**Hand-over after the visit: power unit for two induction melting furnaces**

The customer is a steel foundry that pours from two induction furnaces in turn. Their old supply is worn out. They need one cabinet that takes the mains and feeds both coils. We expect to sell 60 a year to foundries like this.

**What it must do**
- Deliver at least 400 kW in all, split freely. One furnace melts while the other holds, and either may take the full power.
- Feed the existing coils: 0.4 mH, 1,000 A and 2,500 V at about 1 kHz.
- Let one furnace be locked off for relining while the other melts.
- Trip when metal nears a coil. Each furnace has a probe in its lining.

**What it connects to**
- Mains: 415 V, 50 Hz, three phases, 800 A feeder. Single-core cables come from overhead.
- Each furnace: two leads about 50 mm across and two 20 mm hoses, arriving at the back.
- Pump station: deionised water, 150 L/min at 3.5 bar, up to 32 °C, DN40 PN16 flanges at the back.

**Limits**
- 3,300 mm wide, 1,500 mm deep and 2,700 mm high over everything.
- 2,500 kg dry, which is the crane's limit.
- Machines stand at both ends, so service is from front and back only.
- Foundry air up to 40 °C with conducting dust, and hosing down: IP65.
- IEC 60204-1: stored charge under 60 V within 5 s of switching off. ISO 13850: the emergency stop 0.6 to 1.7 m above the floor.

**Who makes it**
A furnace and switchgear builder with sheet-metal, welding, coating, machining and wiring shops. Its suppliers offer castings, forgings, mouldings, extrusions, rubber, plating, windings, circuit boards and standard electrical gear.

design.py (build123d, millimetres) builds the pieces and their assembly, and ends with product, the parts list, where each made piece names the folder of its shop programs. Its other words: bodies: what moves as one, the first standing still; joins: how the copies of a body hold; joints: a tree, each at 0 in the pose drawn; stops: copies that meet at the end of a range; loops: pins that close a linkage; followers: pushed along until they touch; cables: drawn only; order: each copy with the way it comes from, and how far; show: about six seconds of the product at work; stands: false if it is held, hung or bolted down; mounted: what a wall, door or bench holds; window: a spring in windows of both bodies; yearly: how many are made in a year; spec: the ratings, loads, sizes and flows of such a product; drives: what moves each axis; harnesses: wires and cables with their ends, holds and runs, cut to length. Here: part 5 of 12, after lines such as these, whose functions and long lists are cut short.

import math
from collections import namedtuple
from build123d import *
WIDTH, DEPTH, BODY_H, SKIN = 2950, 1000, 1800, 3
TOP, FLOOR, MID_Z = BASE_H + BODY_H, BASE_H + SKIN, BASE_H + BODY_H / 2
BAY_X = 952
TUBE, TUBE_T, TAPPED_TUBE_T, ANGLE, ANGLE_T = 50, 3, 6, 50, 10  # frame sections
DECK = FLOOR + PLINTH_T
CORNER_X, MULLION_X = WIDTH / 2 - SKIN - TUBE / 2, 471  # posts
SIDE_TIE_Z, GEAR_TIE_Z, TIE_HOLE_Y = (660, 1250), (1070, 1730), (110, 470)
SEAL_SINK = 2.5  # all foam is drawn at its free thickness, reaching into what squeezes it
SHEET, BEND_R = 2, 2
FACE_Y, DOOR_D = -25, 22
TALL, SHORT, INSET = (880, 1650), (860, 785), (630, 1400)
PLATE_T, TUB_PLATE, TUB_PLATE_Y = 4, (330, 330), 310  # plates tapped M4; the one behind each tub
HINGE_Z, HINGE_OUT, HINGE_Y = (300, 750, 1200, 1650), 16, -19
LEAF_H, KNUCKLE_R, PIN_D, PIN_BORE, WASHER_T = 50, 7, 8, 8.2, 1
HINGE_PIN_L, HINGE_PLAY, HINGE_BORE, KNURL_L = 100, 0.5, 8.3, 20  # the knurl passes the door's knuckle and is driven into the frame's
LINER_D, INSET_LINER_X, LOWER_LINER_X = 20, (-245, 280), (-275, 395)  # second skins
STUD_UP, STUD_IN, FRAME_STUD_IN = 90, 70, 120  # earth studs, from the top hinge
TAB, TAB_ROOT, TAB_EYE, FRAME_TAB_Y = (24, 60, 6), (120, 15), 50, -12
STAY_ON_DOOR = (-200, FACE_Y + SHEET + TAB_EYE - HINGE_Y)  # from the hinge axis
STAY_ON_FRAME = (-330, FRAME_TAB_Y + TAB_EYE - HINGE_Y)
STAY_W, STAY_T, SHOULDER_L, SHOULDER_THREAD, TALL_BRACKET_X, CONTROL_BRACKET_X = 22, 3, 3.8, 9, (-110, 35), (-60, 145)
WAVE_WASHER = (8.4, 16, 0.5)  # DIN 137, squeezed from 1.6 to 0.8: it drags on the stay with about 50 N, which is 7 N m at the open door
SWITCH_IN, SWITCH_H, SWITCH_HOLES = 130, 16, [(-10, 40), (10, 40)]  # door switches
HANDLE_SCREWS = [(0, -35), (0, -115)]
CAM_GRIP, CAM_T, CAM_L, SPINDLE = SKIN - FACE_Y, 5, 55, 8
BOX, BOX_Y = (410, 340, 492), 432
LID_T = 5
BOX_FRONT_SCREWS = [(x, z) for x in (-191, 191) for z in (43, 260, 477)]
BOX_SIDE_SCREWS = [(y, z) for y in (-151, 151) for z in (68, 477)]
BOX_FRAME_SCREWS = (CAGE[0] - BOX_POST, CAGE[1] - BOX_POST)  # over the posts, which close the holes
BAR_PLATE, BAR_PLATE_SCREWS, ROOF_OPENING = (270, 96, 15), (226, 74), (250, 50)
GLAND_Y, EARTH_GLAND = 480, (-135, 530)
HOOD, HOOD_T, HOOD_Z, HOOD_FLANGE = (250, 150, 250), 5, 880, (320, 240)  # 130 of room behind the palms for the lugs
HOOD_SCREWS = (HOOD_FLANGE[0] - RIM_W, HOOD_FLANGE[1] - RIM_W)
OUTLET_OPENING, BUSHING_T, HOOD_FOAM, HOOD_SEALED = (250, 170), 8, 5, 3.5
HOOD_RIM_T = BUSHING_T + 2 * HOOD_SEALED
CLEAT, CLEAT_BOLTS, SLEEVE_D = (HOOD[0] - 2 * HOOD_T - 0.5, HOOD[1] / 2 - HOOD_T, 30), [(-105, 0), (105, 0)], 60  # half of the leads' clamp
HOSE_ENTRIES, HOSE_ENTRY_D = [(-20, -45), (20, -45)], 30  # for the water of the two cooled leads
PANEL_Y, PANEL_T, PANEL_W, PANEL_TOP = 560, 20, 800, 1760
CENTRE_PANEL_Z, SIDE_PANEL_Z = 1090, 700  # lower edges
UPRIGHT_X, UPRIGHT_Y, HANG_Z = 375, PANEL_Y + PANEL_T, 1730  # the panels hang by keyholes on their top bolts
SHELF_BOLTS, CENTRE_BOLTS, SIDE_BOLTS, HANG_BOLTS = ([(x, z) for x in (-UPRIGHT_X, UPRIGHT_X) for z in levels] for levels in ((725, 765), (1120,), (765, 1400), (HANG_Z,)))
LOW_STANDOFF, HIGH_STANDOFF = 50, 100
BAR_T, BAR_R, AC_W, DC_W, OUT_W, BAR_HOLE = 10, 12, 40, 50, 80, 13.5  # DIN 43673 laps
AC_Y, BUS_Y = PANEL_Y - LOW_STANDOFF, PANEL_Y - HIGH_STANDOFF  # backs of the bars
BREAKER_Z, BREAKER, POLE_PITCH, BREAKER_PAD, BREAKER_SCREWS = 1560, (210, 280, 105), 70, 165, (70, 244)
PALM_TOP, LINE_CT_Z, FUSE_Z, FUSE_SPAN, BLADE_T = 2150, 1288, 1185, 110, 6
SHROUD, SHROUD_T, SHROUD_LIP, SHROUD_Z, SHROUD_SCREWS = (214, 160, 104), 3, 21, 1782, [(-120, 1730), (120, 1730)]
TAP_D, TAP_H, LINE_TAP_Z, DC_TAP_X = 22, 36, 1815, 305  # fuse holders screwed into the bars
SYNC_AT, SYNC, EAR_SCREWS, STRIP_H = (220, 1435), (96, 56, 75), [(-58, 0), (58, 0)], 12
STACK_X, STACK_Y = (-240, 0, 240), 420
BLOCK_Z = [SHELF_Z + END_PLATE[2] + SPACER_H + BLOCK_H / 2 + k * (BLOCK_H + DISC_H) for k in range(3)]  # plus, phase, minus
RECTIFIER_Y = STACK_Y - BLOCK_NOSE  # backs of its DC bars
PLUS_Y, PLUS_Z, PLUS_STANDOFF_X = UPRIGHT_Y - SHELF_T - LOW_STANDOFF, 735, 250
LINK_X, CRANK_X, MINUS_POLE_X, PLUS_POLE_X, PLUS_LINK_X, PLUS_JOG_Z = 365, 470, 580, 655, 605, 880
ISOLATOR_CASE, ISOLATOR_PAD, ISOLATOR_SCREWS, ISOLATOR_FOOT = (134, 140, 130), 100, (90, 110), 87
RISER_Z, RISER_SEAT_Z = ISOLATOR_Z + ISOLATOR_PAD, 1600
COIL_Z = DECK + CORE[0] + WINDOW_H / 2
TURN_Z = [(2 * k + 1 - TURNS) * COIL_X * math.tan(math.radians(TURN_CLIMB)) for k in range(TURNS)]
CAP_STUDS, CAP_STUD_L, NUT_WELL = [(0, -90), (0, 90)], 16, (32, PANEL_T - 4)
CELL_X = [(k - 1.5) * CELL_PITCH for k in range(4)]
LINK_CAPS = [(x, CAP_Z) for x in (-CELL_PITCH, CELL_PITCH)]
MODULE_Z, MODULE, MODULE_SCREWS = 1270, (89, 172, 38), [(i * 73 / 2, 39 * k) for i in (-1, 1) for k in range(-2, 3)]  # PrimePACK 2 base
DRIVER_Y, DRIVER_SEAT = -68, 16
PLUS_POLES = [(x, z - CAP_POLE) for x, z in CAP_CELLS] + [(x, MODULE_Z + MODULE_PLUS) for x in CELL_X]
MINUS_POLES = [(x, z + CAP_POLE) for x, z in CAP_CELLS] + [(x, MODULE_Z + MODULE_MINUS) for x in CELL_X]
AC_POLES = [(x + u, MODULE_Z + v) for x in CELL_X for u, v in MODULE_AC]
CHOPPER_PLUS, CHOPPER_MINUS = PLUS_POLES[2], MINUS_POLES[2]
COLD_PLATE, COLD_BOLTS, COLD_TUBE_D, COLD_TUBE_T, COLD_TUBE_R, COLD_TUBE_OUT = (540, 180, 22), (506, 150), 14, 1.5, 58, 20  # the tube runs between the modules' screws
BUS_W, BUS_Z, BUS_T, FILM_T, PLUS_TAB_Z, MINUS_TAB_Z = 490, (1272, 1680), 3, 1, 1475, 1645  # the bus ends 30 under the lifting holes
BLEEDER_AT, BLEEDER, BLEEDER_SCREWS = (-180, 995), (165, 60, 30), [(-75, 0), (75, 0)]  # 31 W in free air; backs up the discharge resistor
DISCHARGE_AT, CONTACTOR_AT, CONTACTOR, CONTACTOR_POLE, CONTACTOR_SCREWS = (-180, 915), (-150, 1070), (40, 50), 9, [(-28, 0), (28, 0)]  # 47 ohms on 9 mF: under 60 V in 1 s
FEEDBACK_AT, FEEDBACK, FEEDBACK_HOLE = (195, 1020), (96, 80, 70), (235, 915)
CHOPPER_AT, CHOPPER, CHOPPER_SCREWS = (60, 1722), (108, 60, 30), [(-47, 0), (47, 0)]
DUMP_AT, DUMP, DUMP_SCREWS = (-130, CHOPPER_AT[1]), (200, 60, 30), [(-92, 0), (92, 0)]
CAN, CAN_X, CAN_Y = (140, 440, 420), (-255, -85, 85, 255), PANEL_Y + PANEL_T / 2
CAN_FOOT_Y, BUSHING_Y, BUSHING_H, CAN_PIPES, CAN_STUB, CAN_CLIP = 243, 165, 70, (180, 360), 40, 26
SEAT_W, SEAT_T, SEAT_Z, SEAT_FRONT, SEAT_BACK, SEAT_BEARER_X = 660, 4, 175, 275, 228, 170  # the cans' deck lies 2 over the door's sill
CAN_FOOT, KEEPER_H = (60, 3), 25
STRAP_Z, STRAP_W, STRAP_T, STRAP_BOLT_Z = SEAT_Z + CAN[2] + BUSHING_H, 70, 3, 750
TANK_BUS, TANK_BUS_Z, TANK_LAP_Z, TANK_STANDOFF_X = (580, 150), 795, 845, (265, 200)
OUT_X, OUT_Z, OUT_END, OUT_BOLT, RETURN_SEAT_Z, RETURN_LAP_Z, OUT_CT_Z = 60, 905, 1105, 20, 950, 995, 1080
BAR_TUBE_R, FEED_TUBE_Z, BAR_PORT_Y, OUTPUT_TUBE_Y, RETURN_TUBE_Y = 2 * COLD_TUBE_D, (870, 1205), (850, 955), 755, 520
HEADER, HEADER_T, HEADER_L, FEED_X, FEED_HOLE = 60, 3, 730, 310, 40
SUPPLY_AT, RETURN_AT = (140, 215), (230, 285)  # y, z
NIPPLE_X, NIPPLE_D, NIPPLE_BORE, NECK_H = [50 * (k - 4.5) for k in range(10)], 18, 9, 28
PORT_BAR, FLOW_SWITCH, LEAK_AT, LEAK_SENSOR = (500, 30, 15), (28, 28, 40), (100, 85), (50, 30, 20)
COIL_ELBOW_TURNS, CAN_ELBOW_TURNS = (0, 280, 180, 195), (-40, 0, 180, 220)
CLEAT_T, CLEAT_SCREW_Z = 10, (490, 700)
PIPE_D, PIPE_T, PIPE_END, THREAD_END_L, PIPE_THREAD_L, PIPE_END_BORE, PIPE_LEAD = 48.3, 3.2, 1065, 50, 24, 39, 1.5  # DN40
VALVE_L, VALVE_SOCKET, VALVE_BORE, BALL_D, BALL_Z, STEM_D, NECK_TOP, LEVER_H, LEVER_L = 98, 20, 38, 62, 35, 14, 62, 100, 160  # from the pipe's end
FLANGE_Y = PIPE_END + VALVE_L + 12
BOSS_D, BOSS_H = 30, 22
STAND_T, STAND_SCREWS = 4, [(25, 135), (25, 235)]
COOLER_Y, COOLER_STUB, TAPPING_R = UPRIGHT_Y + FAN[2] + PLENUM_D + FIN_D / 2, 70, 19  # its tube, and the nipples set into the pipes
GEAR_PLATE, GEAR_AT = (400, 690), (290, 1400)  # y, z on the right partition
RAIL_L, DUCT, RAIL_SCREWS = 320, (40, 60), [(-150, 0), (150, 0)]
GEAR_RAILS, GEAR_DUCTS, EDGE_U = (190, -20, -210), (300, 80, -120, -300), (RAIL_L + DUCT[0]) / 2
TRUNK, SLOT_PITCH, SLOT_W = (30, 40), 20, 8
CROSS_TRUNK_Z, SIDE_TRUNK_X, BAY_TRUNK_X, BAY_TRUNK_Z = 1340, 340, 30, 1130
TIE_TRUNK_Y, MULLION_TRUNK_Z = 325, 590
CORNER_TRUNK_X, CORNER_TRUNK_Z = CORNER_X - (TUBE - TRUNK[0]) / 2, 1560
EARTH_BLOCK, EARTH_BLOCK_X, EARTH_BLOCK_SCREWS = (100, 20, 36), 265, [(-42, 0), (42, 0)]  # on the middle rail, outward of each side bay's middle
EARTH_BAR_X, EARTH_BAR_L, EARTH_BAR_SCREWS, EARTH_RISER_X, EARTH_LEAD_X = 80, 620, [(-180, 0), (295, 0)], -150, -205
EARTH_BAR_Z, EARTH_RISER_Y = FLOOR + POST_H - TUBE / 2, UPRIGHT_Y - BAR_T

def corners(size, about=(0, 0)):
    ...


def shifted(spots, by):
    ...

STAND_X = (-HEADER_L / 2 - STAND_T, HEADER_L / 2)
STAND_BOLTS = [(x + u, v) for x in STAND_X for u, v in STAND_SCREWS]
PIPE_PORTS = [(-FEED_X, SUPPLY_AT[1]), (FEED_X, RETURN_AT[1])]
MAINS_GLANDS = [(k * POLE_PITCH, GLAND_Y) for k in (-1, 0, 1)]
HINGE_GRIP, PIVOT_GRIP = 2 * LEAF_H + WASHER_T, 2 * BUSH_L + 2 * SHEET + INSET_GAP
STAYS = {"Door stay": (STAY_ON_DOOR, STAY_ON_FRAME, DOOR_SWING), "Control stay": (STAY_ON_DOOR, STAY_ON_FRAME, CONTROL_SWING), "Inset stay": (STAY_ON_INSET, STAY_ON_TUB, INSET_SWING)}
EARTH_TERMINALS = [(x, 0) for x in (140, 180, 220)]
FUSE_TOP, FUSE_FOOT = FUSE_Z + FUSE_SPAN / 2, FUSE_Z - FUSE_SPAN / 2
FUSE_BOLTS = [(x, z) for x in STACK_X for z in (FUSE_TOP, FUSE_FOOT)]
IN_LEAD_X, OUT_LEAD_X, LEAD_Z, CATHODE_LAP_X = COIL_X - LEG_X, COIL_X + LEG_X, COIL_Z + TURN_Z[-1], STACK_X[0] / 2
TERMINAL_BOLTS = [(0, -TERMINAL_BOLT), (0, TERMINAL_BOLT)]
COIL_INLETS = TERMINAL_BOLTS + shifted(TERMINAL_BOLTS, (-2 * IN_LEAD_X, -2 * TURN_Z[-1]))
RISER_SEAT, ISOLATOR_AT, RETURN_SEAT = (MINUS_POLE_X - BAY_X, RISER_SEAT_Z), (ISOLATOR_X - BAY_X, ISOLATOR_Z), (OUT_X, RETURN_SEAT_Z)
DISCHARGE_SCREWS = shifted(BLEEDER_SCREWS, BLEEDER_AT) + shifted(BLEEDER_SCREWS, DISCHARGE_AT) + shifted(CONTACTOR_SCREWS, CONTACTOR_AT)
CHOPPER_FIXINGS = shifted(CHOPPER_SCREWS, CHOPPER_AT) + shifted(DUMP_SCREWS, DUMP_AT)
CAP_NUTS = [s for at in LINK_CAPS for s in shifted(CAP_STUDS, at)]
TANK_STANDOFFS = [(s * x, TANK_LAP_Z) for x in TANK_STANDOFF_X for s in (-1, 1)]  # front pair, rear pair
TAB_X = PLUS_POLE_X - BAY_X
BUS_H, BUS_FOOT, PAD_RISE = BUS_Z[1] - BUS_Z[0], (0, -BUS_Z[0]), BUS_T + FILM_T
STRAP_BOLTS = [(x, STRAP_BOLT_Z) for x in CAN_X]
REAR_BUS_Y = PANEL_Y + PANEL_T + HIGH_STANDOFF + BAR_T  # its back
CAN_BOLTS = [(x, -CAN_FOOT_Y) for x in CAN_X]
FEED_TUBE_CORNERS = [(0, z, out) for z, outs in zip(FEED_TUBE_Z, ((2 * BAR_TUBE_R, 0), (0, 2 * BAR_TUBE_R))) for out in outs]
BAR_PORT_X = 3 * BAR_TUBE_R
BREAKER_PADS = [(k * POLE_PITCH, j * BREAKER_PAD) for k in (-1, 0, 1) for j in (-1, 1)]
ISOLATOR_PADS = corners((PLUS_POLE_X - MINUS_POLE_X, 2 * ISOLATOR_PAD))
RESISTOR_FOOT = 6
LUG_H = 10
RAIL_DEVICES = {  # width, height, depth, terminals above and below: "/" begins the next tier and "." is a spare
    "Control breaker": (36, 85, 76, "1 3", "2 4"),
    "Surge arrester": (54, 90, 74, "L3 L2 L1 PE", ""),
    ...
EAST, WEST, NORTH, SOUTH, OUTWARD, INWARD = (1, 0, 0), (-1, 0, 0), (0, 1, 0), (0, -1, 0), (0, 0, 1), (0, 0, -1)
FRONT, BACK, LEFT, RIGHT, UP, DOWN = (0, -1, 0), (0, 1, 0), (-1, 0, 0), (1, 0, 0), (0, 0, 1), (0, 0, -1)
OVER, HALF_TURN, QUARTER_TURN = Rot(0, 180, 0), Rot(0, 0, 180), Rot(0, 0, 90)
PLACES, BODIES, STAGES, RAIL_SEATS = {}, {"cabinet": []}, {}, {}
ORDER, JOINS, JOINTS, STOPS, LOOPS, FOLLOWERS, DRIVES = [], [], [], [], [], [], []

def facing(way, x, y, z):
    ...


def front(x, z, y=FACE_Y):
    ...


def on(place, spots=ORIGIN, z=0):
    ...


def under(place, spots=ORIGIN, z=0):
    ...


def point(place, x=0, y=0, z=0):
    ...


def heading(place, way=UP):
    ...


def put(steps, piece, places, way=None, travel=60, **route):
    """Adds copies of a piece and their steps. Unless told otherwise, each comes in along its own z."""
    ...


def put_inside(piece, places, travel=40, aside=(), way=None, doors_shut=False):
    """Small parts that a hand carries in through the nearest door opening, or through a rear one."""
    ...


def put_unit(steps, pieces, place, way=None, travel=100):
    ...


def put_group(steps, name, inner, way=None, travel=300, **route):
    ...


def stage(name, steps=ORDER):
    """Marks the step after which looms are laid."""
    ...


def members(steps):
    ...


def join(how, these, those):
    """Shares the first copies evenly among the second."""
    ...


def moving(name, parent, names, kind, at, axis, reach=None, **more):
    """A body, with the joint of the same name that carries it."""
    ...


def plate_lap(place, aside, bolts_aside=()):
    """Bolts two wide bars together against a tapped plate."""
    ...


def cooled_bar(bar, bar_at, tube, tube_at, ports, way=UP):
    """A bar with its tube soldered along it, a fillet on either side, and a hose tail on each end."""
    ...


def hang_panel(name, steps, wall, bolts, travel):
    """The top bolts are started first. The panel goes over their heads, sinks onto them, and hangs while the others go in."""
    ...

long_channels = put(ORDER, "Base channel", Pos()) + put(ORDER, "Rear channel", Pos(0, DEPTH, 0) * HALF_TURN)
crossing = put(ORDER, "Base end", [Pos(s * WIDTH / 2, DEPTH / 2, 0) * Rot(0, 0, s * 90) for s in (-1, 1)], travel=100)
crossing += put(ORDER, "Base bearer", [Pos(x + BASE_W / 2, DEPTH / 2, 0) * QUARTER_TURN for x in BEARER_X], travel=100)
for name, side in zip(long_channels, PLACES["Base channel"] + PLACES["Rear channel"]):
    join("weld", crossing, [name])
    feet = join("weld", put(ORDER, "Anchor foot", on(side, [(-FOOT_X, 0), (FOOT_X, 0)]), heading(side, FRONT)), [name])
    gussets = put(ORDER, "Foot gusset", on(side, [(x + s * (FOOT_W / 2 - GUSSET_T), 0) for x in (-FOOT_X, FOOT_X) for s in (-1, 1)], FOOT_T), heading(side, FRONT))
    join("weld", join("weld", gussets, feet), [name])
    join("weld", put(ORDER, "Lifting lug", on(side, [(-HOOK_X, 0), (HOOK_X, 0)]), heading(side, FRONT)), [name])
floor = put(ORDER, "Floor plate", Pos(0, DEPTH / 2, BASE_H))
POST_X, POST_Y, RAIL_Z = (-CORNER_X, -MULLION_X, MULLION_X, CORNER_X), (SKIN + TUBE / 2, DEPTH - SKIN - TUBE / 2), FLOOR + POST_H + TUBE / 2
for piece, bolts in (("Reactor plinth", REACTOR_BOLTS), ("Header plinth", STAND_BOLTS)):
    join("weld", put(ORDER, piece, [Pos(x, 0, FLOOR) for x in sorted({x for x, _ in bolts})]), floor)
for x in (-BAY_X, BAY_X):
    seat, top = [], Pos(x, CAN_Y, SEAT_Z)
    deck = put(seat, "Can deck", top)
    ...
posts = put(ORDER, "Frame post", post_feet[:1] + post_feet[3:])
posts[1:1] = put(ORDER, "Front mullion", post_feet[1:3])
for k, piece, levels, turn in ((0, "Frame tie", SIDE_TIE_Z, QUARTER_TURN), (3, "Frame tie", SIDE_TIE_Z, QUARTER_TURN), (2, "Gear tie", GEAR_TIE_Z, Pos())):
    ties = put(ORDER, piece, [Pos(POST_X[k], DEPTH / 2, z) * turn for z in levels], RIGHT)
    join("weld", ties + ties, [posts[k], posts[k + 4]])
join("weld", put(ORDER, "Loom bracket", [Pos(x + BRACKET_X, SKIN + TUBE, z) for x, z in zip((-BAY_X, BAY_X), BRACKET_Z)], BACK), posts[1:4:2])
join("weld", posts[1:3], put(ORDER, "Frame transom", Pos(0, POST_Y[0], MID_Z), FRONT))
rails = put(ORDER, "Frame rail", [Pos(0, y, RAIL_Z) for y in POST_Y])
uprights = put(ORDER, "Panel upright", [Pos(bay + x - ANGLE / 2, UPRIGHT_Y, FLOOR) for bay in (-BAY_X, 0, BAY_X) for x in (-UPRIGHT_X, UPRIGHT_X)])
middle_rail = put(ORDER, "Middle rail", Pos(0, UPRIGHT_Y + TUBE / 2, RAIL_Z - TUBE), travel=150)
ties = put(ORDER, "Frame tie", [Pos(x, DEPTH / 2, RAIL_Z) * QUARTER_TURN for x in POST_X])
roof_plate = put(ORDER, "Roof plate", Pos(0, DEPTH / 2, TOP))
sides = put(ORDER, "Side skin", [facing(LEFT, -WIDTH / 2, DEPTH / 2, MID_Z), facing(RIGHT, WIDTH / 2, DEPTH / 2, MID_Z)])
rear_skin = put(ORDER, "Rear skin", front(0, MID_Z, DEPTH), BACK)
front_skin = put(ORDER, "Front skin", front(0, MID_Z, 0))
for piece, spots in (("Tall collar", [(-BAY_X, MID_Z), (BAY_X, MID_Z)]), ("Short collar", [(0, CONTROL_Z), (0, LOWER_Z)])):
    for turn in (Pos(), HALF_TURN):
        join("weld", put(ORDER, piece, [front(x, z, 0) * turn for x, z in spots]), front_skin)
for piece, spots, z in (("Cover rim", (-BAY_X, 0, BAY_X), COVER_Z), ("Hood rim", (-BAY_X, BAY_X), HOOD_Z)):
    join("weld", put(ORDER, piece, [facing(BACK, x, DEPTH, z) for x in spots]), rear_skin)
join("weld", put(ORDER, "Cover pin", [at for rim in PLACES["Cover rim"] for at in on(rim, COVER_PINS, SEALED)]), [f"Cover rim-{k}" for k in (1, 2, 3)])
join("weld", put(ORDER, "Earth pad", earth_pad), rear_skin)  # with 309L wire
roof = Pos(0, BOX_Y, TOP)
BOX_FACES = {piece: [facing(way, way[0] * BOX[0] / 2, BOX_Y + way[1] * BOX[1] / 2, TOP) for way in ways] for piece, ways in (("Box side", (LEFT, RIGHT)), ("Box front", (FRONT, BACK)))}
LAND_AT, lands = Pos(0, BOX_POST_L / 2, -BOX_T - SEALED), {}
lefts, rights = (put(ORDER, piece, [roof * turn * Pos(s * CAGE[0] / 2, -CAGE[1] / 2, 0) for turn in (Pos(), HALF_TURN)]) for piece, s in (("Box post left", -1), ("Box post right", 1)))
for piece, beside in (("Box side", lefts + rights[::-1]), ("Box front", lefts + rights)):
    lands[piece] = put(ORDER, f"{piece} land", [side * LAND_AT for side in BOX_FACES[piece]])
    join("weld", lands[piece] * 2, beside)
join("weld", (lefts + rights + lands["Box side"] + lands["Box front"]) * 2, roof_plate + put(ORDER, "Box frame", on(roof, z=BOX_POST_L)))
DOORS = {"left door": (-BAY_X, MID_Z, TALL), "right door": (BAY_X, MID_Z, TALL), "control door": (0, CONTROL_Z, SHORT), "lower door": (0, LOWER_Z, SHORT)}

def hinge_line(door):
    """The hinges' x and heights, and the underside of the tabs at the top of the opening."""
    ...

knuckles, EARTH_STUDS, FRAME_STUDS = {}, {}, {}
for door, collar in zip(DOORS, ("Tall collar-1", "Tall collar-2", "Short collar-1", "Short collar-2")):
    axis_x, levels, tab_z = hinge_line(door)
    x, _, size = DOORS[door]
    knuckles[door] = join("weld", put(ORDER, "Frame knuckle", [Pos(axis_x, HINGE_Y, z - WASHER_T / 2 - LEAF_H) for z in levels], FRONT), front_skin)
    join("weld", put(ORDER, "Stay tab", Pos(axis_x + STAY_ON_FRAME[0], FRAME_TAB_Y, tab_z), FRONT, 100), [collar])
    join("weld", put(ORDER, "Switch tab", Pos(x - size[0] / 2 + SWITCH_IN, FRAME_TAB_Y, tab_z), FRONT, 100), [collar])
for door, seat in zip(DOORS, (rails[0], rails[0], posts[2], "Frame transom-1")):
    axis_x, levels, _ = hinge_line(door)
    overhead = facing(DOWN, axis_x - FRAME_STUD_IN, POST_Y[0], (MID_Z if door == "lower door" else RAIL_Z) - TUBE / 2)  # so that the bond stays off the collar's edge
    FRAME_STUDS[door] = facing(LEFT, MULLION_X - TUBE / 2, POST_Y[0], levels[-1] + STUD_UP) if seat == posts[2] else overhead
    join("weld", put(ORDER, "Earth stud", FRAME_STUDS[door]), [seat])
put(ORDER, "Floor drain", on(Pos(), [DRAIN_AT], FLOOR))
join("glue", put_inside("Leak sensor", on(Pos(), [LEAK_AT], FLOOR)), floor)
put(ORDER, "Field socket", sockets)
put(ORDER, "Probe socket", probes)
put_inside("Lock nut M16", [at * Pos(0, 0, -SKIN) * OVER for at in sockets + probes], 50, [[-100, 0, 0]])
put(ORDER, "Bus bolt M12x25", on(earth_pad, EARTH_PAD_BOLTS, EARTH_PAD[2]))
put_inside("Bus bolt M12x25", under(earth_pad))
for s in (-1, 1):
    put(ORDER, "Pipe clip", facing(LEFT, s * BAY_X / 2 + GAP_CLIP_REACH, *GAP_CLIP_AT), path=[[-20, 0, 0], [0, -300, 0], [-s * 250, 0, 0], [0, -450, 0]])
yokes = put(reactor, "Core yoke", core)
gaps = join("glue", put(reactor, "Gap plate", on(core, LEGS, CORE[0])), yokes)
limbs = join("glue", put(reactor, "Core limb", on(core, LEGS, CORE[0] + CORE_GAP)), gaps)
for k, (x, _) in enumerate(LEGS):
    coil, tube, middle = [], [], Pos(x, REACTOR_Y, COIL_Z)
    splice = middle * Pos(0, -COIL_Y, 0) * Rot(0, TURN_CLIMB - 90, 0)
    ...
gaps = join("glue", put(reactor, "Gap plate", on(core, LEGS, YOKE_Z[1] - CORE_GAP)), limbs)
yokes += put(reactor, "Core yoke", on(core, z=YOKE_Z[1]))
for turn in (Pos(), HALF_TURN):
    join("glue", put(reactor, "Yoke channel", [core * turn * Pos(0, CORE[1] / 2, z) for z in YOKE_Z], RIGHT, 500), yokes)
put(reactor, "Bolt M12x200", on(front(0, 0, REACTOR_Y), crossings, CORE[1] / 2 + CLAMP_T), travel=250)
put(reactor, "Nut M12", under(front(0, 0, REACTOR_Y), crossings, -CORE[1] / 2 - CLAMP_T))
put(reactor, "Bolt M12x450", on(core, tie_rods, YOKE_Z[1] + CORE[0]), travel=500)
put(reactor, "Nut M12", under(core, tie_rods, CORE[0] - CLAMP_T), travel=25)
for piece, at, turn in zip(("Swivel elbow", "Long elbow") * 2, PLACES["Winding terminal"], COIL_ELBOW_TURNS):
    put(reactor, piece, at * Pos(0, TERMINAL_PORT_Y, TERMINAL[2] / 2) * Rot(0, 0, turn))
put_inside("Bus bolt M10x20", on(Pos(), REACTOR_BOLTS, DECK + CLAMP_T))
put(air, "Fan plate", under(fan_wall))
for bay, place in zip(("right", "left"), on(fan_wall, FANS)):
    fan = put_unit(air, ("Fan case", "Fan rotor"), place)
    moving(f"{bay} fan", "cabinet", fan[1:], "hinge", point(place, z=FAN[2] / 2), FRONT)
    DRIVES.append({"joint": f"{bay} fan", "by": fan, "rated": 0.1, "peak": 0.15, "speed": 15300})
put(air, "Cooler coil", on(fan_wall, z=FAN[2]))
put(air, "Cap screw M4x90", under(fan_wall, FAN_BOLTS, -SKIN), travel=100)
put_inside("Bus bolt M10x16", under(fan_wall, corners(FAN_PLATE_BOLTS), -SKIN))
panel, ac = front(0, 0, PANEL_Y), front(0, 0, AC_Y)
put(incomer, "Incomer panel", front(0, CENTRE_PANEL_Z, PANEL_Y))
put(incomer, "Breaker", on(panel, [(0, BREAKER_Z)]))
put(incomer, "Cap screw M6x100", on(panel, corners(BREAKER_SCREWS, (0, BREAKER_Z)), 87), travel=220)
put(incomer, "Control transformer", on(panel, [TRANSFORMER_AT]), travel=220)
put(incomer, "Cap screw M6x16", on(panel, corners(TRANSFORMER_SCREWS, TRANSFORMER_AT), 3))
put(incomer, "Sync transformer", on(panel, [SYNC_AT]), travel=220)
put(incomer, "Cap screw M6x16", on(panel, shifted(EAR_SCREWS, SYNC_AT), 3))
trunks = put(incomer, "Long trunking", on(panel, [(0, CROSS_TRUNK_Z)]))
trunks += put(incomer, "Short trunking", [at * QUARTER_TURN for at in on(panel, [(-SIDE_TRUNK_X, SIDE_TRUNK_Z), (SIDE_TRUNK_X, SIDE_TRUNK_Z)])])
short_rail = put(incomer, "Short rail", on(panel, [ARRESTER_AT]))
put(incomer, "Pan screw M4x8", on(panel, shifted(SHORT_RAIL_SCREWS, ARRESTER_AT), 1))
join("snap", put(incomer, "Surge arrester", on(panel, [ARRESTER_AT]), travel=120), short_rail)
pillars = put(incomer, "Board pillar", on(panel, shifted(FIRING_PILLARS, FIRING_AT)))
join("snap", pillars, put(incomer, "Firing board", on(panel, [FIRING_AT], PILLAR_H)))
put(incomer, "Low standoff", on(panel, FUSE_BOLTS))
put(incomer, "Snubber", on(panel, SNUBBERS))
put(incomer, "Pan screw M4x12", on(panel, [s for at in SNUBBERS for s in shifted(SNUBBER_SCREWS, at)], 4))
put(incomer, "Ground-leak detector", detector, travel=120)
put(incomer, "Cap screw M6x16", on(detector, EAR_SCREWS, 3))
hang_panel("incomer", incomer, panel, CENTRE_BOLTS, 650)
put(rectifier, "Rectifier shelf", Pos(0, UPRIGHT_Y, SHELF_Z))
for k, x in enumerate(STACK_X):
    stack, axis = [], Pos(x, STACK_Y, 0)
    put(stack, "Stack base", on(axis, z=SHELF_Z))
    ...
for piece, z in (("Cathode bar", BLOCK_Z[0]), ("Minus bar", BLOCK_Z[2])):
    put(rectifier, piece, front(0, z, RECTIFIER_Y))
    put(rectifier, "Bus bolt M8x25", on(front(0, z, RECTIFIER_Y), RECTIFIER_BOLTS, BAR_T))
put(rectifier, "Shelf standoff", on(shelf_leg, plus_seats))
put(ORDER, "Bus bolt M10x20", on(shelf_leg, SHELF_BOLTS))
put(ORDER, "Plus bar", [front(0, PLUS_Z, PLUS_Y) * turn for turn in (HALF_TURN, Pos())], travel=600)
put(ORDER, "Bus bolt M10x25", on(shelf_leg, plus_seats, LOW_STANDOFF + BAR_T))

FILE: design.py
for piece, lead, bolts, lap, aside in (
    ("Reactor out bar", (OUT_LEAD_X, LEAD_Z), TERMINAL_BOLTS, front(OUT_LEAD_X, PLUS_Z, PLUS_Y), [-60, 0, -50]),
    ("Reactor out bar left", (-OUT_LEAD_X, COIL_Z + TURN_Z[0]), TERMINAL_BOLTS, front(-OUT_LEAD_X, PLUS_Z, PLUS_Y), [60, 0, -50]),
    ("Reactor in bar", (IN_LEAD_X, LEAD_Z), COIL_INLETS, front(CATHODE_LAP_X, BLOCK_Z[0], RECTIFIER_Y), [0, 0, 56]),
):
    put(ORDER, piece, front(*lead, RECTIFIER_Y - BAR_T), travel=600)
    put(ORDER, "Bus bolt M10x25", on(front(*lead, RECTIFIER_Y), bolts, 2 * BAR_T))
    put_inside("Bus bolt M12x35", on(lap, z=2 * BAR_T))
    put_inside("Flange nut M12", under(lap), 24, [aside])
dc_taps = [front(DC_TAP_X, PLUS_Z, PLUS_Y - BAR_T), front(DC_TAP_X, BLOCK_Z[2], RECTIFIER_Y - BAR_T)]
put_inside("Fused tap", [tap * HALF_TURN for tap in dc_taps], aside=[[0, -100, 0], [0, 0, -80]])
for k, x in enumerate(STACK_X):
    feed = []
    bar = put(feed, "Outer feed bar" if x else "Middle feed bar", under(ac, [(x, FUSE_TOP)], BAR_T) if x < 0 else on(ac, [(x, FUSE_TOP)]))
    join("clamp", put(feed, "Line transformer", on(ac, [(x, LINE_CT_Z)]), DOWN, 100), bar)
    put_group(ORDER, f"feed {k + 1}", feed, FRONT, 600)
put(ORDER, "Fuse", on(ac, [(x, FUSE_Z) for x in STACK_X], BAR_T), travel=600)
put(ORDER, "Bus bolt M10x35", on(ac, FUSE_BOLTS, BAR_T + BLADE_T))
put(ORDER, "Bar plate", Pos(0, AC_Y - BAR_T / 2, TOP), travel=550)
put(ORDER, "Core-balance transformer", Pos(0, AC_Y - BAR_T / 2, TOP + BAR_PLATE[2]), travel=550)
put_inside("Cap screw M6x30", under(Pos(0, AC_Y - BAR_T / 2, TOP), corners(BAR_PLATE_SCREWS), -SKIN))
earth_bar, earth_riser = front(EARTH_BAR_X, EARTH_BAR_Z, UPRIGHT_Y), front(EARTH_RISER_X, EARTH_BAR_Z, EARTH_RISER_Y)
put(ORDER, "Earth bar", earth_bar, path=[[0, 0, 50], [0, 150, 0], [-EARTH_BAR_X, 0, 0], [0, 0, -300], [0, 400, 0]])
put_inside("Cap screw M6x16", on(earth_bar, EARTH_BAR_SCREWS, BAR_T))
put_inside("Earth screw M6x10", on(earth_bar, EARTH_TERMINALS, BAR_T))
put_inside("Bus bolt M10x16", [front(EARTH_LEAD_X, EARTH_BAR_Z, EARTH_RISER_Y)])
SHROUD_WAY = [[0, -250, 0], [0, 0, -120], [0, -450, 0]]
put(ORDER, "Shroud back", on(panel, [(0, SHROUD_Z)]), path=SHROUD_WAY)
put(ORDER, "Incoming bar", on(ac, [(k * POLE_PITCH, BREAKER_Z + BREAKER_PAD) for k in (-1, 0, 1)]), UP, 700)
put(ORDER, "Bus bolt M12x25", on(ac, shifted(BREAKER_PADS, (0, BREAKER_Z)), BAR_T))
line_taps = on(ac, [(k * POLE_PITCH, LINE_TAP_Z) for k in (0, 1)], BAR_T)
put_inside("Fused tap", line_taps, aside=[[0, -200, 0], [0, 0, -120]])
stage("incomer bars")

# ---- Side bays: tank bank, inverter, DC feed and output
for s, bay in ((-1, "left"), (1, "right")):
    x0 = s * BAY_X
    wall, bus, bank = front(x0, 0, PANEL_Y), front(x0, 0, BUS_Y), Pos(x0, CAN_Y, 0)
    handed = (lambda spots, z, t: under(bus, spots, z + t)) if s < 0 else (lambda spots, z, t: on(bus, spots, z))
    cans = put(ORDER, "Tank capacitor", on(bank, [(x, 0) for x in CAN_X], SEAT_Z), FRONT, 900)
    put_inside("Bus bolt M10x20", on(bank, CAN_BOLTS, SEAT_Z + CAN_FOOT[1]))  # these also earth the cans
    stubs = [front(x0 + x, SEAT_Z + CAN_PIPES[0], CAN_Y - CAN[1] / 2 - CAN_STUB) * Rot(0, 0, turn) for x, turn in zip(CAN_X, CAN_ELBOW_TURNS)]
    join("crimp", put(ORDER, "Can elbow", stubs), cans)

    inverter, cooler, laminate = [], [], []
    put(inverter, "Inverter panel", on(wall, [(0, SIDE_PANEL_Z)]))
    put(inverter, "Low standoff", on(wall, corners(COLD_BOLTS, (0, MODULE_Z))))
    riser_seat, switch_seat = (s * RISER_SEAT[0], RISER_SEAT[1]), wall * Pos(s * ISOLATOR_AT[0], ISOLATOR_AT[1], 0)
    put(inverter, "High standoff", on(wall, [riser_seat, RETURN_SEAT] + TANK_STANDOFFS[:2]) + under(wall, TANK_STANDOFFS[2:], -PANEL_T))
    put(inverter, "Bleed resistor", on(wall, [BLEEDER_AT]))
    put(inverter, "Discharge resistor", on(wall, [DISCHARGE_AT]))
    put(inverter, "Discharge contactor", on(wall, [CONTACTOR_AT]))
    put(inverter, "Chopper module", on(wall, [CHOPPER_AT]))
    put(inverter, "Dump resistor", on(wall, [DUMP_AT]))
    put(inverter, "Cap screw M5x16", on(wall, DISCHARGE_SCREWS + CHOPPER_FIXINGS, RESISTOR_FOOT))
    put(inverter, "Feedback transformer", on(wall, [FEEDBACK_AT]), travel=120)
    put(inverter, "Cap screw M6x16", on(wall, shifted(EAR_SCREWS, FEEDBACK_AT), 3))
    join("glue", put(inverter, "Medium trunking", on(wall, [(BAY_TRUNK_X * s, BAY_TRUNK_Z)])), inverter[0]["put"])
    put(inverter, "Link capacitor", on(wall, LINK_CAPS), travel=150)
    put(inverter, "Nut M12", under(wall, CAP_NUTS, NUT_WELL[1] - PANEL_T))
    stage(f"{bay} capacitors", inverter)
    plate = wall * Pos(0, MODULE_Z, LOW_STANDOFF)
    outward = plate * (HALF_TURN if s > 0 else Pos())
    cold_plate = put(cooler, "Cold plate", outward)
    hairpin, tube_end = [], facing(RIGHT if s > 0 else LEFT, *point(outward, -COLD_PLATE[0] / 2 - COLD_TUBE_OUT, 0, COLD_TUBE_D / 2))
    tube = put(hairpin, "Cooling tube", outward)
    elbows = [tube_end * Pos(0, level * COLD_TUBE_R, 0) * (HALF_TURN if level != s else Pos()) for level in (-1, 1)]  # in from the front, out through the panel
    join("solder", put(hairpin, "Solder elbow", elbows), tube)
    put_group(cooler, f"{bay} hairpin", hairpin, BACK, 60)
    join("glue", tube, cold_plate)  # thermal epoxy
    modules = on(plate, [(x, 0) for x in CELL_X], COLD_PLATE[2])
    put(cooler, "IGBT module", modules)
    put(cooler, "Cap screw M5x16", [at for module in modules for at in on(module, MODULE_SCREWS, 4)])
    put(cooler, "Gate driver", [module * Pos(0, DRIVER_Y, DRIVER_SEAT) for module in modules])
    stage(f"{bay} drivers", cooler)
    put_group(inverter, f"{bay} cold plate", cooler, FRONT, 150)
    put(inverter, "Bus bolt M10x35", on(plate, corners(COLD_BOLTS), COLD_PLATE[2]))
    switch = put_unit(inverter, ("Isolator case", "Isolator lever"), switch_seat, travel=200)
    put(inverter, "Cap screw M6x100", on(switch_seat, corners(ISOLATOR_SCREWS), ISOLATOR_FOOT), travel=220)
    moving(f"{bay} isolator", "cabinet", switch[1:], "hinge", point(switch_seat, z=ISOLATOR_CASE[2]), BACK if s > 0 else FRONT, (0, 90), holds_by=switch)
    edge = [(0, BUS_Z[0])]
    minus_sheet = put(laminate, "Minus sheet", under(bus, edge, BAR_T + PAD_RISE + BUS_T))
    film = join("glue", put(laminate, "Bus insulation", on(bus, edge, BAR_T + BUS_T), BACK), minus_sheet)
    join("glue", put(laminate, "Plus sheet", handed(edge, BAR_T, BUS_T), BACK), film)
    put_group(inverter, f"{bay} laminated bus", laminate, FRONT, 60)
    put(inverter, "Bus bolt M8x16", on(bus, [at for at in PLUS_POLES[:-4] + MINUS_POLES[:-4] if at not in (CHOPPER_PLUS, CHOPPER_MINUS)], BAR_T + BUS_T))
    put(inverter, "Chopper fuse", on(bus, [CHOPPER_PLUS, CHOPPER_MINUS], BAR_T + BUS_T))
    put(inverter, "Snubber capacitor", on(bus, PLUS_POLES[-4:], BAR_T + BUS_T))
    put(inverter, "Bus bolt M8x25", on(bus, PLUS_POLES[-4:] + MINUS_POLES[-4:], BAR_T + BUS_T + LUG_H))
    stage(f"{bay} inverter", inverter)
    hang_panel(f"{bay} inverter", inverter, wall, SIDE_BOLTS, 750)

    for piece, x, tab_z, aside in (("Plus riser", PLUS_POLE_X, PLUS_TAB_Z, 85), ("Minus riser", MINUS_POLE_X, MINUS_TAB_Z, 65)):
        put(ORDER, piece, handed([(s * x - x0, RISER_Z)], 0, BAR_T), path=[[-s * aside, 0, 0], [0, -150, 0], [s * aside, 0, 0], [0, -400, 0]])
        put(ORDER, "Bus bolt M10x16", on(bus, [(s * TAB_X, tab_z)], BAR_T + BUS_T))
    put(ORDER, "Bus bolt M10x25", on(bus, [riser_seat], BAR_T))
    laps = [front(s * LINK_X, PLUS_Z, PLUS_Y - BAR_T), front(s * LINK_X, BLOCK_Z[2], RECTIFIER_Y - BAR_T) * (HALF_TURN if s < 0 else Pos())]
    for piece, lap in zip(("Plus link left" if s < 0 else "Plus link", "Minus link"), laps):
        put(ORDER, piece, lap, path=[[0, -200, 0], [s * 300, 0, 0], [0, -350, 0]])
        put_inside("Bus bolt M12x35", on(lap, z=BAR_T))
        put_inside("Flange nut M12", under(lap, z=-BAR_T), 24, [[0, 0, -56]])
    put(ORDER, "Bus bolt M12x25", on(switch_seat, ISOLATOR_PADS, HIGH_STANDOFF + BAR_T))
    for turn, aside in ((Pos(), [[0, -10, 0], [0, 0, 80]]), (HALF_TURN, [])):
        join("clamp", put(ORDER, "Pad cover", switch_seat * turn, path=[*aside, [0, -500, 0]]), switch[:1])

    put(ORDER, "Tank bus", front(x0, TANK_BUS_Z, BUS_Y), travel=500)
    put(ORDER, "Tank bus", front(x0, TANK_BUS_Z, REAR_BUS_Y), path=[[0, 100, 0], [0, 0, 400], [0, 300, 0]])
    for piece, near, far in zip(("Bus bolt M10x25", "Tap bolt"), TANK_STANDOFFS[:2], TANK_STANDOFFS[2:]):
        put_inside(piece, on(bus, [near], BAR_T) + [facing(BACK, x0 + far[0], REAR_BUS_Y, far[1])])
    for turn, out in ((Pos(), [[0, -500, 0]]), (HALF_TURN, [[0, 100, 0], [0, 0, 450], [0, 300, 0]])):
        studs = bank * turn * Pos(0, -BUSHING_Y, STRAP_Z)
        put(ORDER, "Tank connector", studs, path=[[0, 0, 30], *out])
        put_inside("Nut M14", on(studs, [(x, 0) for x in CAN_X], STRAP_T))
        put_inside("Bus bolt M8x16", on(bank * turn * front(0, 0, BUS_Y - CAN_Y), STRAP_BOLTS, BAR_T + STRAP_T))
    ports, on_bar = [facing(RIGHT, BAR_PORT_X, y, 0) for y in BAR_PORT_Y], OUT_Z + (BAR_T + COLD_TUBE_D) / 2
    steps = cooled_bar("Output bar", Pos(x0 - OUT_X, REAR_BUS_Y + BAR_T / 2, OUT_Z), "Output tube", Pos(x0 - OUT_X, 0, on_bar) * OVER, ports)
    put_group(ORDER, f"{bay} output bar", steps, path=[[0, 20, 0], [100, 0, 0], [0, 350, 0]])
    steps = cooled_bar("Return bar", Pos(x0 + OUT_X, BUS_Y - BAR_T / 2, OUT_Z), "Return tube", Pos(x0 + OUT_X, 0, on_bar), ports)
    put_group(ORDER, f"{bay} return bar", steps, FRONT, 1150)
    put(ORDER, "Bus bolt M10x25", on(bus, [RETURN_SEAT], BAR_T))
    plate_lap(front(x0 - OUT_X, TANK_LAP_Z, REAR_BUS_Y + BAR_T) * OVER, [[0, 0, 200]], [[0, 60, 0], [-170, 0, 0]])
    leg, head, ports = [], [(0, AC_POLES[0][1])], [Pos(*at) for at in FEED_TUBE_CORNERS[::3]]
    steps = cooled_bar("Tank feed bar", under(bus, head, 2 * BAR_T), "Feed tube", bus * Pos(-OUT_X, 0, 2 * BAR_T + COLD_TUBE_D / 2), ports, FRONT)
    put_group(ORDER, f"{bay} tank feed", steps, FRONT, 500)
    bar = put(leg, "Return feed bar", on(bus, head, BAR_T))
    join("clamp", put(leg, "Output transformer", on(bus, [(OUT_X, OUT_CT_Z)], BAR_T), DOWN, 200), bar)
    put_group(ORDER, f"{bay} return feed", leg, FRONT, 500)
    put(ORDER, "Bus bolt M8x25", on(bus, AC_POLES, 2 * BAR_T))
    for side, z in ((-1, TANK_LAP_Z), (1, RETURN_LAP_Z)):
        plate_lap(bus * Pos(side * OUT_X, z, 2 * BAR_T), [[side * 100, 0, 0], [0, 0, OUT_Z - z]])
    put(ORDER, "Earth block", front(x0 + s * EARTH_BLOCK_X, EARTH_BAR_Z, UPRIGHT_Y), path=[[0, -300, 0], [0, 0, -200], [0, -400, 0]])
    stage(f"{bay} bay")

    hood, outlet = [], facing(BACK, x0, DEPTH, HOOD_Z)
    join("glue", put(ORDER, "Hood gasket", outlet, travel=150), rear_skin)
    bushing = put(ORDER, "Bushing plate", on(outlet, z=HOOD_SEALED), travel=150)
    join("glue", put(ORDER, "Hood gasket", on(outlet, z=HOOD_SEALED + BUSHING_T), travel=150), bushing)
    rim = outlet * Pos(0, 0, HOOD_RIM_T)
    flange = put(hood, "Hood flange", rim)
    join("weld", put(hood, "Output hood", on(rim, [(0, OUT_Z - HOOD_Z)], HOOD_T)), flange)
    put_group(ORDER, f"{bay} hood", hood, BACK, 150)
    put(ORDER, "Serrated screw M6x16", on(rim, corners(HOOD_SCREWS), HOOD_T))
    cleat, mouth = [], rim * Pos(0, OUT_Z - HOOD_Z, HOOD_T + HOOD[2] - CLEAT[2] / 2)  # laid round the leads, and bedded in silicone in the hood's mouth
    put(cleat, "Lower cleat", mouth)
    put(cleat, "Hose grommet", on(mouth, HOSE_ENTRIES, CLEAT[2] / 2))
    put(cleat, "Lead sleeve", on(mouth, [(-OUT_X, 0), (OUT_X, 0)]), UP)
    put(cleat, "Upper cleat", mouth, UP)
    put_group(ORDER, f"{bay} cleat", cleat, BACK, 60)
    put(ORDER, "Cleat bolt", [at * Rot(-90, 0, 0) for at in on(mouth, shifted(CLEAT_BOLTS, (0, HOOD[1] / 2)))], travel=110)

# ---- Water headers, TIG welded
manifold, HEADERS = [], (("Supply", -FEED_X, *SUPPLY_AT), ("Return", FEED_X, *RETURN_AT))
stands = put(manifold, "Header stand", [Pos(x, 0, DECK) for x in STAND_X])
pipes = []
for name, x, y, z in HEADERS:
    run, crown = [], Pos(0, y, z + HEADER / 2)
    tube = put(run, f"{name} header", Pos(0, y, z))
    join("weld", put(run, "Port bar", crown), tube)
    join("weld", put(run, "Sensor boss", on(crown, [(-x, 0), (x, 0)]) + under(crown, z=-HEADER)), tube)
    pipes += join("weld", put(run, f"{name} pipe", facing(BACK, x, y + HEADER / 2, z)), tube)
    join("weld", put(run, "Pipe end", facing(BACK, x, PIPE_END - THREAD_END_L, z)), pipes[-1:])
    put_group(manifold, f"{name.lower()} header", run, UP)
    join("weld", stands, tube)
nipples = join("weld", put(manifold, "Hose nipple", [Pos(x, COOLER_Y, z + TAPPING_R) for x, z in PIPE_PORTS]), pipes)
header_trunk = front(0, RETURN_AT[1], RETURN_AT[0] - HEADER / 2)
join("glue", put(manifold, "Medium trunking", header_trunk), tube)
REACTOR_PORT, INVERTER_PORT = NIPPLE_X[6:8]
for x in NIPPLE_X:
    tail = "Hose tail" if x == REACTOR_PORT else "Inverter orifice" if abs(x) == INVERTER_PORT else "Branch orifice"
    for piece, bar in zip((tail, "Flow switch"), PLACES["Port bar"]):
        put(manifold, piece, on(bar, [(x, 0)], PORT_BAR[2]))
join("clamp", put(manifold, "Hose clip", [at * Pos(0, 0, NECK_H + 2) for at in PLACES["Hose nipple"]]), nipples)
FITTINGS = ("Pressure sensor", "Gauge case", "Drain plug", "Air vent", "Flow sensor", "Drain plug")
for piece, boss in zip(FITTINGS, PLACES["Sensor boss"]):
    put(manifold, piece, boss * Pos(0, 0, BOSS_H), travel=50)
put_group(ORDER, "headers", manifold, path=[[0, -80, 0], [0, 0, 110], [0, -1050, 0]])
put_inside("Serrated screw M6x10", on(Pos(), STAND_BOLTS, DECK + STAND_T))
put(ORDER, "Pipe grommet", [facing(BACK, x, DEPTH, z) for x, z in PIPE_PORTS], travel=100)
for name, x, _, z in HEADERS:
    place = facing(BACK, x, PIPE_END, z)
    valve = put_unit(ORDER, ("Valve body", "Valve ball"), place)
    moving(f"{name.lower()} valve", "cabinet", valve[1:], "hinge", point(place, z=BALL_Z), DOWN, (0, 90), holds_by=valve)
put(ORDER, "Water flange", [facing(BACK, x, FLANGE_Y, z) for x, z in PIPE_PORTS])

CLEAT_X = MULLION_X - (TUBE + CLEAT_T) / 2
for s, way in ((-1, RIGHT), (1, LEFT)):
    put(ORDER, "Hose cleat", facing(RIGHT, s * CLEAT_X, 0, 0), path=[[-s * 80, 0, 0], [0, -400, 0]])
    put_inside("Cap screw M6x16", [facing(way, s * (CLEAT_X - CLEAT_T / 2), POST_Y[0], z) for z in CLEAT_SCREW_Z])

# ---- Earth riser and roof box
put(ORDER, "Earth riser", earth_riser, UP, 650)
put_inside("Bus bolt M10x25", on(earth_riser, z=BAR_T))
lid, glands = [], shifted(MAINS_GLANDS + [EARTH_GLAND], (0, -BOX_Y))
put(lid, "Gland plate", on(roof, z=BOX[2]))
put(lid, "Mains gland", on(roof, glands, BOX[2] + LID_T))
put(lid, "Lock nut M50", under(roof, glands, BOX[2]))
put_group(ORDER, "gland plate", lid, UP, 60)
join("glue", lid[0]["put"], ["Box frame-1"])  # bedded in polyurethane sealant
put(ORDER, "Button screw M6x12", on(roof, corners(BOX_FRAME_SCREWS), BOX[2] + LID_T))
for piece, screws in (("Box side", BOX_SIDE_SCREWS), ("Box front", BOX_FRONT_SCREWS)):
    for side, land in zip(BOX_FACES[piece], lands[piece]):
        join("glue", put(ORDER, f"{piece} gasket", on(side * LAND_AT, z=-SEAL_SINK)), [land])
        put(ORDER, piece, side)
        put(ORDER, "Serrated screw M6x10", on(side, screws))

# ---- Control gear


def put_rails(steps, plate, screw, rails, gap=4):
    """rails: the height of each, where its devices begin, and those from left to right."""
    for y, x, devices in rails:
        rail = put(steps, "DIN rail", on(plate, [(0, y)]))
        put(steps, screw, on(plate, shifted(RAIL_SCREWS, (0, y)), 1))
        for piece in devices:
            width = RAIL_DEVICES[piece][0]
            (copy,) = join("snap", put(steps, piece, on(plate, [(x + width / 2, y)]), travel=120), rail)
            RAIL_SEATS[copy] = point(plate), heading(plate, EAST)
            x += width + gap


gear, gear_face = [], facing(LEFT, MULLION_X - TUBE / 2 - PLATE_T, *GEAR_AT)
put(gear, "Gear plate", on(gear_face, z=-PLATE_T))
put_rails(gear, gear_face, "Pan screw M4x6", zip(GEAR_RAILS, (2 - RAIL_L / 2, 22 - RAIL_L / 2, 2 - RAIL_L / 2), (
    ("Control breaker", "Control breaker", "Breaker relay", "Voltage transducer", "Leakage relay", "Power supply", "Fuse module", "Air thermostat"),
    ("Safety relay", "Controller", "Input module", "Analogue module"),
    ("Terminal strip", "Signal strip"))))
join("glue", put(gear, "Wire duct", on(gear_face, [(0, y) for y in GEAR_DUCTS]), travel=120), gear[0]["put"])
join("glue", put(gear, "Edge trunking", [at * QUARTER_TURN for at in on(gear_face, [(-EDGE_U, 0), (EDGE_U, 0)])], travel=120), gear[0]["put"])
stage("gear plate", gear)
put_group(ORDER, "control gear", gear, path=[[-15, 0, 0], [0, -25, 0], [-40, 0, 0], [0, -520, 0]])
put_inside("Serrated screw M6x10", on(gear_face, [(GEAR_AT[0] - y, z - GEAR_AT[1]) for y in TIE_HOLE_Y for z in GEAR_TIE_Z]), 102)
stage("gear fitted")
put(ORDER, "Terminal shroud", on(panel, [(0, SHROUD_Z)]), path=SHROUD_WAY)
put(ORDER, "Cap screw M5x16", on(panel, SHROUD_SCREWS, 2 * SHROUD_T))
TOP_TRUNK_Z = RAIL_Z - (TUBE - TRUNK[0]) / 2
front_trunks = [facing(BACK, x, SKIN + TUBE, z) for x, z in ((-BAY_X, TOP_TRUNK_Z), (0, TOP_TRUNK_Z), (BAY_X, TOP_TRUNK_Z), (0, MID_Z))]
join("glue", put(ORDER, "Front trunking", front_trunks, path=[[0, 10, 0], [0, 0, -110], [0, -200, 0]]), rails[:1] * 3 + ["Frame transom-1"])
for s, way, tie, post in ((-1, RIGHT, "Frame tie-2", posts[0]), (1, LEFT, "Frame tie-4", posts[3])):
    level, upright = facing(way, s * (CORNER_X - TUBE / 2), TIE_TRUNK_Y, SIDE_TIE_Z[1]), facing(BACK, s * CORNER_TRUNK_X, SKIN + TUBE, CORNER_TRUNK_Z) * QUARTER_TURN
    for place, seat, back in ((level, tie, -100), (upright, post, 15)):
        join("glue", put(ORDER, "Frame trunking", place, path=[[-s * 15, back, 0], [-s * 85, 0, 0], [0, -600, 0]]), [seat])
mullion_trunk = facing(BACK, MULLION_X, SKIN + TUBE, MULLION_TRUNK_Z) * QUARTER_TURN
join("glue", put(ORDER, "Medium trunking", mullion_trunk, path=[[0, 10, 0], [130, 0, 0], [0, -200, 0]]), posts[2:3])
door_switches = {}
for door, tab in zip(DOORS, PLACES["Switch tab"]):
    put(ORDER, "Earth nut M6", on(FRAME_STUDS[door], z=3), travel=100)
    door_switches[door] = put_unit(ORDER, ("Door switch", "Switch plunger"), tab, FRONT)
    put(ORDER, "Pan screw M4x20", under(tab, SWITCH_HOLES, -SWITCH_H))
stage("cabinet")

# ---- Doors


def put_tongue(steps, name, parent, spindle, place, reach=(0, 90)):
    """The cam of a handle or lock, which turns behind the frame."""
    cam, screw = on(place, z=-CAM_GRIP), under(place, z=-CAM_GRIP - CAM_T)
    if steps is ORDER:
        parts = put_inside("Latch tongue", cam, way=BACK, doors_shut=True) + put_inside("Serrated screw M6x10", screw, doors_shut=True)
    else:
        parts = put(steps, "Latch tongue", cam, path=[[0, CAM_T, 0], [-40, 0, 0], [0, 100, 0]]) + put(steps, "Serrated screw M6x10", screw, travel=100)
    moving(name, parent, spindle[1:] + parts, "hinge", point(place), FRONT, reach, holds_by=spindle)


def put_handle(steps, place):
    handle = put_unit(steps, ("Handle case", "Handle lever"), place)
    put(steps, "Pan screw M5x10", under(place, HANDLE_SCREWS, -SHEET))
    return handle


def put_stay(steps, piece, door, frame, eye, pin):
    """A slotted strap that turns on the door at eye, and slides on a pin of the frame, where a wave washer presses it against the tab."""
    along = (pin.position - eye.position).normalized()
    stay = put(steps, piece, eye * Pos(0, 0, SHOULDER_L - STAY_T) * Rot(0, 0, math.degrees(math.atan2(along.Y, along.X))))
    put(steps, "Shoulder screw", eye)
    moving(f"{door} stay", door, stay, "hinge", point(eye, z=SHOULDER_L / 2), UP)
    LOOPS.append({"type": "slot", "between": [f"{door} stay", frame], "at": point(pin, z=SHOULDER_L / 2), "axis": UP, "along": list(along)})
    return stay


def weld_door(door, piece):
    """The folded leaf with its knuckles, which are welded in line on a rod."""
    (x, z, _), (axis_x, levels, _), steps = DOORS[door], hinge_line(door), []
    leaf = put(steps, piece, front(x, z))
    join("weld", put(steps, "Door knuckle", [Pos(axis_x, HINGE_Y, level + WASHER_T / 2) for level in levels], RIGHT), leaf)
    return steps, leaf


def put_earth_stud(steps, name, place, seat):
    EARTH_STUDS[name] = place
    join("weld", put(steps, "Earth stud", place), seat)
    put(steps, "Earth nut M6", on(place, z=3))  # goes on after the coating, with its bond


def put_liner(steps, piece, face, span, leaf):
    return join("weld", put(steps, piece, face * Pos(sum(span) / 2, 0, -SHEET - LINER_D), BACK), leaf)


def weld_stay_seat(steps, door, piece, box):
    """Ties the stay's tab or bracket to the leaf and to the box that stiffens it. Then sets the earth stud."""
    (axis_x, levels, tab_z), inside = hinge_line(door), FACE_Y + SHEET
    flat = piece == "Door tab"
    seat = put(steps, piece, Pos(axis_x + STAY_ON_DOOR[0], inside, tab_z - SHOULDER_L - TAB[2] * flat), BACK)
    join("weld", seat * 2, steps[0]["put"] + box)
    ground, high = {"lower door": (box, LINER_D), "control door": (seat, TAB[2])}.get(door, (steps[0]["put"], 0))
    put_earth_stud(steps, door, facing(BACK, axis_x - STUD_IN, inside + high, levels[-1] + STUD_UP), ground)


def hang_door(door, steps, latches):
    (x, z, size), (axis_x, levels, tab_z), k = DOORS[door], hinge_line(door), list(DOORS).index(door)
    join("glue", put(steps, "Tall gasket" if size == TALL else "Short gasket", front(x, z, FACE_Y + SHEET), BACK, 120), steps[0]["put"])
    eye, pin = (Pos(axis_x + u, HINGE_Y + v, tab_z - SHOULDER_L) for u, v in (STAY_ON_DOOR, STAY_ON_FRAME))
    piece = "Control stay" if door == "control door" else "Door stay"
    stay, swing = put_stay(steps, piece, door, "cabinet", eye, pin), STAYS[piece][2]
    tab, switch = PLACES["Switch tab"][k], door_switches[door]
    put(ORDER, "Hinge washer", [Pos(axis_x, HINGE_Y, level - WASHER_T / 2) for level in levels], FRONT)
    put_group(ORDER, door, steps, FRONT)
    join("press", put(ORDER, "Hinge pin", [Pos(axis_x, HINGE_Y, level + HINGE_GRIP / 2 + HINGE_PLAY) for level in levels], travel=110), knuckles[door])
    stage(door)
    for name, *latch in latches:
        put_tongue(ORDER, name, door, *latch)
    put_inside("Wave washer", under(pin, z=WAVE_WASHER[2]), 16, doors_shut=True)
    screw = put_inside("Shoulder screw", under(pin, z=SHOULDER_L), 16, doors_shut=True)
    moving(door, "cabinet", members(steps), "hinge", [axis_x, HINGE_Y, z], UP, (0, swing), after={name: sum(reach) for name, _, _, reach in latches})
    STOPS.append({"joint": door, "at": swing, "between": stay + screw})
    moving(f"{door} switch", "cabinet", switch[1:], "slide", point(tab, 0, 15, -SWITCH_H / 2), FRONT, (0, 4))
    FOLLOWERS.append({"joint": f"{door} switch", "between": [switch[1], steps[0]["put"][0]], "toward": 1})
